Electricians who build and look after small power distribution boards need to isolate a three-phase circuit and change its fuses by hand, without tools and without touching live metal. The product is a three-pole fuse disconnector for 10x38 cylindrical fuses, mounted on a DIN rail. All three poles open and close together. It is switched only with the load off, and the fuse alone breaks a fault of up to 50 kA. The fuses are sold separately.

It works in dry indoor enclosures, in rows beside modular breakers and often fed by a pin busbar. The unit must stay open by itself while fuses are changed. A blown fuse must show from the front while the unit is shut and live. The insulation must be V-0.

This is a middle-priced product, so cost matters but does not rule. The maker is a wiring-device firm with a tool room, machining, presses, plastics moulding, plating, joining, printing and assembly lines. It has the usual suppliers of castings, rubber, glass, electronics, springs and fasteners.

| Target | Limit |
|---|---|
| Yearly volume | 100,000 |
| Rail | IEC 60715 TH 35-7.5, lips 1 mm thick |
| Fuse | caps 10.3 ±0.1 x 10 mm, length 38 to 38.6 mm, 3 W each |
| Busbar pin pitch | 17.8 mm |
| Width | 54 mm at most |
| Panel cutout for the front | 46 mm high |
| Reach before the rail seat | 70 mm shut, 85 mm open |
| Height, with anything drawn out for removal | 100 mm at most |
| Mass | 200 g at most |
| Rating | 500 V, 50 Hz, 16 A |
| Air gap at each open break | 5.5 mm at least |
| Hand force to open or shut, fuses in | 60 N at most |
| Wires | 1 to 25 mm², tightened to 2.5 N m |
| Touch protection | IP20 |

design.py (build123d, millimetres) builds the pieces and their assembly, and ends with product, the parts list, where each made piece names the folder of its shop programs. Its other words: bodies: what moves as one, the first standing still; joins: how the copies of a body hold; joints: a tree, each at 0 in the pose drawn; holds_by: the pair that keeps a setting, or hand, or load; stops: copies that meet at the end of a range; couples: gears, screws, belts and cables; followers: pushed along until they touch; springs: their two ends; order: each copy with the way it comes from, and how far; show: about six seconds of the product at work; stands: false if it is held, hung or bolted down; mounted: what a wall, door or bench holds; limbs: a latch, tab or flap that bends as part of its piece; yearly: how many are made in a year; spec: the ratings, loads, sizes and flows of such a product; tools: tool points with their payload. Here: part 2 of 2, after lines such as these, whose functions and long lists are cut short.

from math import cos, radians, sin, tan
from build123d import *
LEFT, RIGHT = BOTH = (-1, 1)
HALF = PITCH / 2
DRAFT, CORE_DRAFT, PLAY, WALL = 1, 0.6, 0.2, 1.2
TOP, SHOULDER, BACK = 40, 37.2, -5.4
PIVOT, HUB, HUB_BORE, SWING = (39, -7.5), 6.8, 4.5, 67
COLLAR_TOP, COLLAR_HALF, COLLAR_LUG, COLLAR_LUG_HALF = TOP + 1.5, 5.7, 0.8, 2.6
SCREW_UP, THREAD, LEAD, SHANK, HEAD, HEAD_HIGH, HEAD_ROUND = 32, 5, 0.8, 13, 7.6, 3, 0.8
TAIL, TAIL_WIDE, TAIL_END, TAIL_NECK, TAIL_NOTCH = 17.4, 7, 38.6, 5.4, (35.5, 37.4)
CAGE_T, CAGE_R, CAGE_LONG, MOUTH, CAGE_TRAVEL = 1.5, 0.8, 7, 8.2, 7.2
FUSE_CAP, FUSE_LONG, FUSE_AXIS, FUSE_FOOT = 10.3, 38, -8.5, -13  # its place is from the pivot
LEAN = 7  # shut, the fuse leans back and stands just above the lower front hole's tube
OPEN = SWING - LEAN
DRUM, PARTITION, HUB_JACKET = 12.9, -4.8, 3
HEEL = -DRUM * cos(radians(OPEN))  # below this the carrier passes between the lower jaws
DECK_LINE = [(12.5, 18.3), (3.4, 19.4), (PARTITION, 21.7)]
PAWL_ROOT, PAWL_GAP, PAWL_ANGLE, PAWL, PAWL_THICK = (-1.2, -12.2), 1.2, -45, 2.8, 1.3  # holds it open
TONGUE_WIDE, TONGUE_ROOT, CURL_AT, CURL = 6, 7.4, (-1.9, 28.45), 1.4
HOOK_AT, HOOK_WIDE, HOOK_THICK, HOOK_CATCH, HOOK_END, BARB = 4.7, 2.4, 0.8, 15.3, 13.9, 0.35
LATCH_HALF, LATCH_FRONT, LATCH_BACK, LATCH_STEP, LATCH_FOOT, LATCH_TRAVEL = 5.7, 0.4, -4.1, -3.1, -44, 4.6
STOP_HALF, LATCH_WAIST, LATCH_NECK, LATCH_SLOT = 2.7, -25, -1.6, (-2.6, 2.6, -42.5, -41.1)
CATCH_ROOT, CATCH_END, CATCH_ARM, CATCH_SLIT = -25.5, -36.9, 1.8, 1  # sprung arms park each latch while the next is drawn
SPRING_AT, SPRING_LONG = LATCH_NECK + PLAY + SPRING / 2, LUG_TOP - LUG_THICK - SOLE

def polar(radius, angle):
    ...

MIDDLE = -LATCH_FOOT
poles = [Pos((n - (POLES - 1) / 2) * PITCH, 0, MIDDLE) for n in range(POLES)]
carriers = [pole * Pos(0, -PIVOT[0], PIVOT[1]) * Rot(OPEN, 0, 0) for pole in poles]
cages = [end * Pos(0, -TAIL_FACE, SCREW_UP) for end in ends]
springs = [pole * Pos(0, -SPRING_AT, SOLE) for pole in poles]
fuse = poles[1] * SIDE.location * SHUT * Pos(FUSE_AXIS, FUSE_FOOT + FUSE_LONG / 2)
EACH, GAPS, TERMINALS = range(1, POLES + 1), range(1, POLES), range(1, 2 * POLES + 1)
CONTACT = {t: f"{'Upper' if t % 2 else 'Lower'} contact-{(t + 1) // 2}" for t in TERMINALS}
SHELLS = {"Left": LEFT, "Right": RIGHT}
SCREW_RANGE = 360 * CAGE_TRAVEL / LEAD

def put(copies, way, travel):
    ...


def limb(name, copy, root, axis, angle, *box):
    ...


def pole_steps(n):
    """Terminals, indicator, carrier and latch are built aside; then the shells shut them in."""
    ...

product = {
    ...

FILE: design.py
    "joins": [
        # The weld is ultrasonic
        *[join for n in EACH for join in (
            [f"Right shell-{n}", f"Left shell-{n}", "weld"], [f"Cover-{n}", f"Carrier-{n}", "snap"],
            [f"Window-{n}", f"Carrier-{n}", "snap"], [f"Resistor-{n}", f"Lamp strip-{2 * n}", "solder"],
            [f"Glow lamp-{n}", f"Resistor-{n}", "solder"], [f"Glow lamp-{n}", f"Lamp strip-{2 * n - 1}", "solder"])],
        *[[f"Lamp strip-{t}", f"Carrier-{(t + 1) // 2}", "press"] for t in TERMINALS],
        *[[f"Backing spring-{t}", CONTACT[t], "clamp"] for t in TERMINALS],
        # A light press only: what keeps a pin in is the web of each grip
        *[[f"Tie pin-{n}", f"Carrier-{m}", "press"] for n in GAPS for m in (n, n + 1)],
        *[[f"Pole connector-{c}", shell, "snap"] for n in GAPS for c in (2 * n - 1, 2 * n)
          for shell in (f"Right shell-{n}", f"Left shell-{n + 1}")],
    ],
    "joints": [
        # All three tongues, and the jaws on the fuses, hold it shut; the pawls hold it open
        {"name": "shut", "type": "hinge", "on": "housing", "moves": "carriers", "at": carriers[1].position, "axis": [-1, 0, 0],
         "range": [0, SWING], "holds_by": ["tongue 1", "Left shell-1"]},
        *[{"name": f"screw {t}", "type": "hinge", "on": "housing", "moves": f"screw {t}", "at": at.position, "axis": [0, 1, 0],
           "range": [0, SCREW_RANGE]} for t, at in zip(TERMINALS, cages)],
        *[{"name": f"cage {t}", "type": "slide", "on": "housing", "moves": f"cage {t}", "at": at.position, "axis": [0, -1, 0],
           "range": [0, CAGE_TRAVEL]} for t, at in zip(TERMINALS, cages)],
        # Both catches hold a latch drawn; otherwise its spring holds it on the rail
        *[{"name": f"latch {n}", "type": "slide", "on": "housing", "moves": f"latch {n}", "at": at.position, "axis": [0, 0, -1],
           "range": [0, LATCH_TRAVEL], "holds_by": [f"left catch {n}", f"Left shell-{n}"]} for n, at in zip(EACH, springs)],
    ],
    "stops": [
        *[{"joint": "shut", "at": at, "between": ["Carrier-1", "Left shell-1"]} for at in (0, SWING)],
        *[{"joint": f"cage {t}", "at": at, "between": [f"Cage-{t}", CONTACT[t]]} for t in TERMINALS for at in (0, CAGE_TRAVEL)],
        *[{"joint": f"latch {n}", "at": at, "between": [f"Rail latch-{n}", f"Left shell-{n}"]} for n in EACH for at in (0, LATCH_TRAVEL)],
    ],
    "couples": [{"follows": f"cage {t}", "drive": f"screw {t}", "ratio": LEAD / 360, "between": [f"Cage-{t}", f"Terminal screw-{t}"]}
                for t in TERMINALS],
    "limbs": [
        *[limb(f"tongue {n}", f"Cover-{n}", at * Pos(0, -TONGUE_ROOT, DECK_LINE[1][1]), [-1, 0, 0], 7,
               [-TONGUE_WIDE / 2 - PLAY, 0.1 - TONGUE_ROOT, HOOK_CATCH], [TONGUE_WIDE / 2 + PLAY, -FUSE_AXIS, TOP])
          for n, at in zip(EACH, carriers)],
        *[limb(f"pawl {n}", f"Carrier-{n}", at * Pos(0, -PAWL_ROOT[0], PAWL_ROOT[1]), [-1, 0, 0], 7,
               [-HALF, -DRUM, -DRUM - 2], [HALF, -PAWL_ROOT[0] - PLAY, HEEL - PAWL_GAP / 2])
          for n, at in zip(EACH, carriers)],
        *[limb(f"{name.lower()} catch {n}", f"Rail latch-{n}",
               at * Pos(side * (LATCH_HALF - CATCH_ARM / 2), -(LATCH_STEP + LATCH_NECK) / 2, CATCH_ROOT), [0, side, 0], 4,
               [side * LATCH_HALF - 2.3, -1, CATCH_END - CATCH_SLIT / 2], [side * LATCH_HALF + 2.3, -BACK, CATCH_ROOT - 0.5])
          for n, at in zip(EACH, poles) for name, side in SHELLS.items()],
    ],
    "followers": [{"joint": f"{name} {n}", "between": [f"{name} {n}", f"{shell} shell-{n}"], "toward": -1} for n in EACH
                  for name, shell in (("tongue", "Left"), ("pawl", "Left"), ("left catch", "Left"), ("right catch", "Right"))],
    "springs": [{"copy": f"Latch spring-{n}", "from": ["housing", at.position], "to": [f"latch {n}", at.position + (0, 0, SPRING_LONG)]}
                for n, at in zip(EACH, springs)],
    "order": [
        *[step for n in EACH for step in pole_steps(n)],
        {"put": ["@pole 1"]},
        *[put(copies, [1, 0, 0], 25) for n in GAPS for copies in (
            [f"Pole connector-{2 * n - 1}", f"Pole connector-{2 * n}"], [f"Tie pin-{n}"], [f"@pole {n + 1}"])],
    ],
    "show": [
        {"move": {f"latch {n}": LATCH_TRAVEL for n in EACH}, "seconds": 0.5},
        {"move": {f"latch {n}": 0 for n in EACH}, "seconds": 0.3},
        {"move": {f"screw {t}": 1080 for t in TERMINALS}, "seconds": 1.5},
        {"move": {"shut": SWING}, "seconds": 1.5},
        {"light": True, "seconds": 1},
        {"light": False, "seconds": 0.2},
        {"move": {"shut": 0}, "seconds": 1.2},
    ],
    "stands": False,
    "mounted": [f"{side} shell-{n}" for side in SHELLS for n in EACH],
    "spec": {
        "mates": [["Left shell-2", "DIN foot"],
                  ["Upper contact-2", "holder 10x38", fuse.position, [0, *polar(1, 90 - LEAN)]],
                  *[["Left shell-2", "comb terminal", [0, CAGE_TRAVEL / 2 - TAIL, MIDDLE + end * COLLAR_TOP], [0, 0, end]] for end in BOTH]],
        "swap": {"pull": [0, *polar(1, 90 + OPEN)], "grip": "Carrier-2", "release": "shut", "live": False, "tools": False},
        "volts": 500, "amps": 16, "hz": 50, "ka": 50, "watts_lost": 9, "ip": 20,
        "grams": 166,
        "loads": [{"joint": "screw 1", "newton_metres": 2.5}, {"joint": "shut", "newtons": 60}],
    },
}
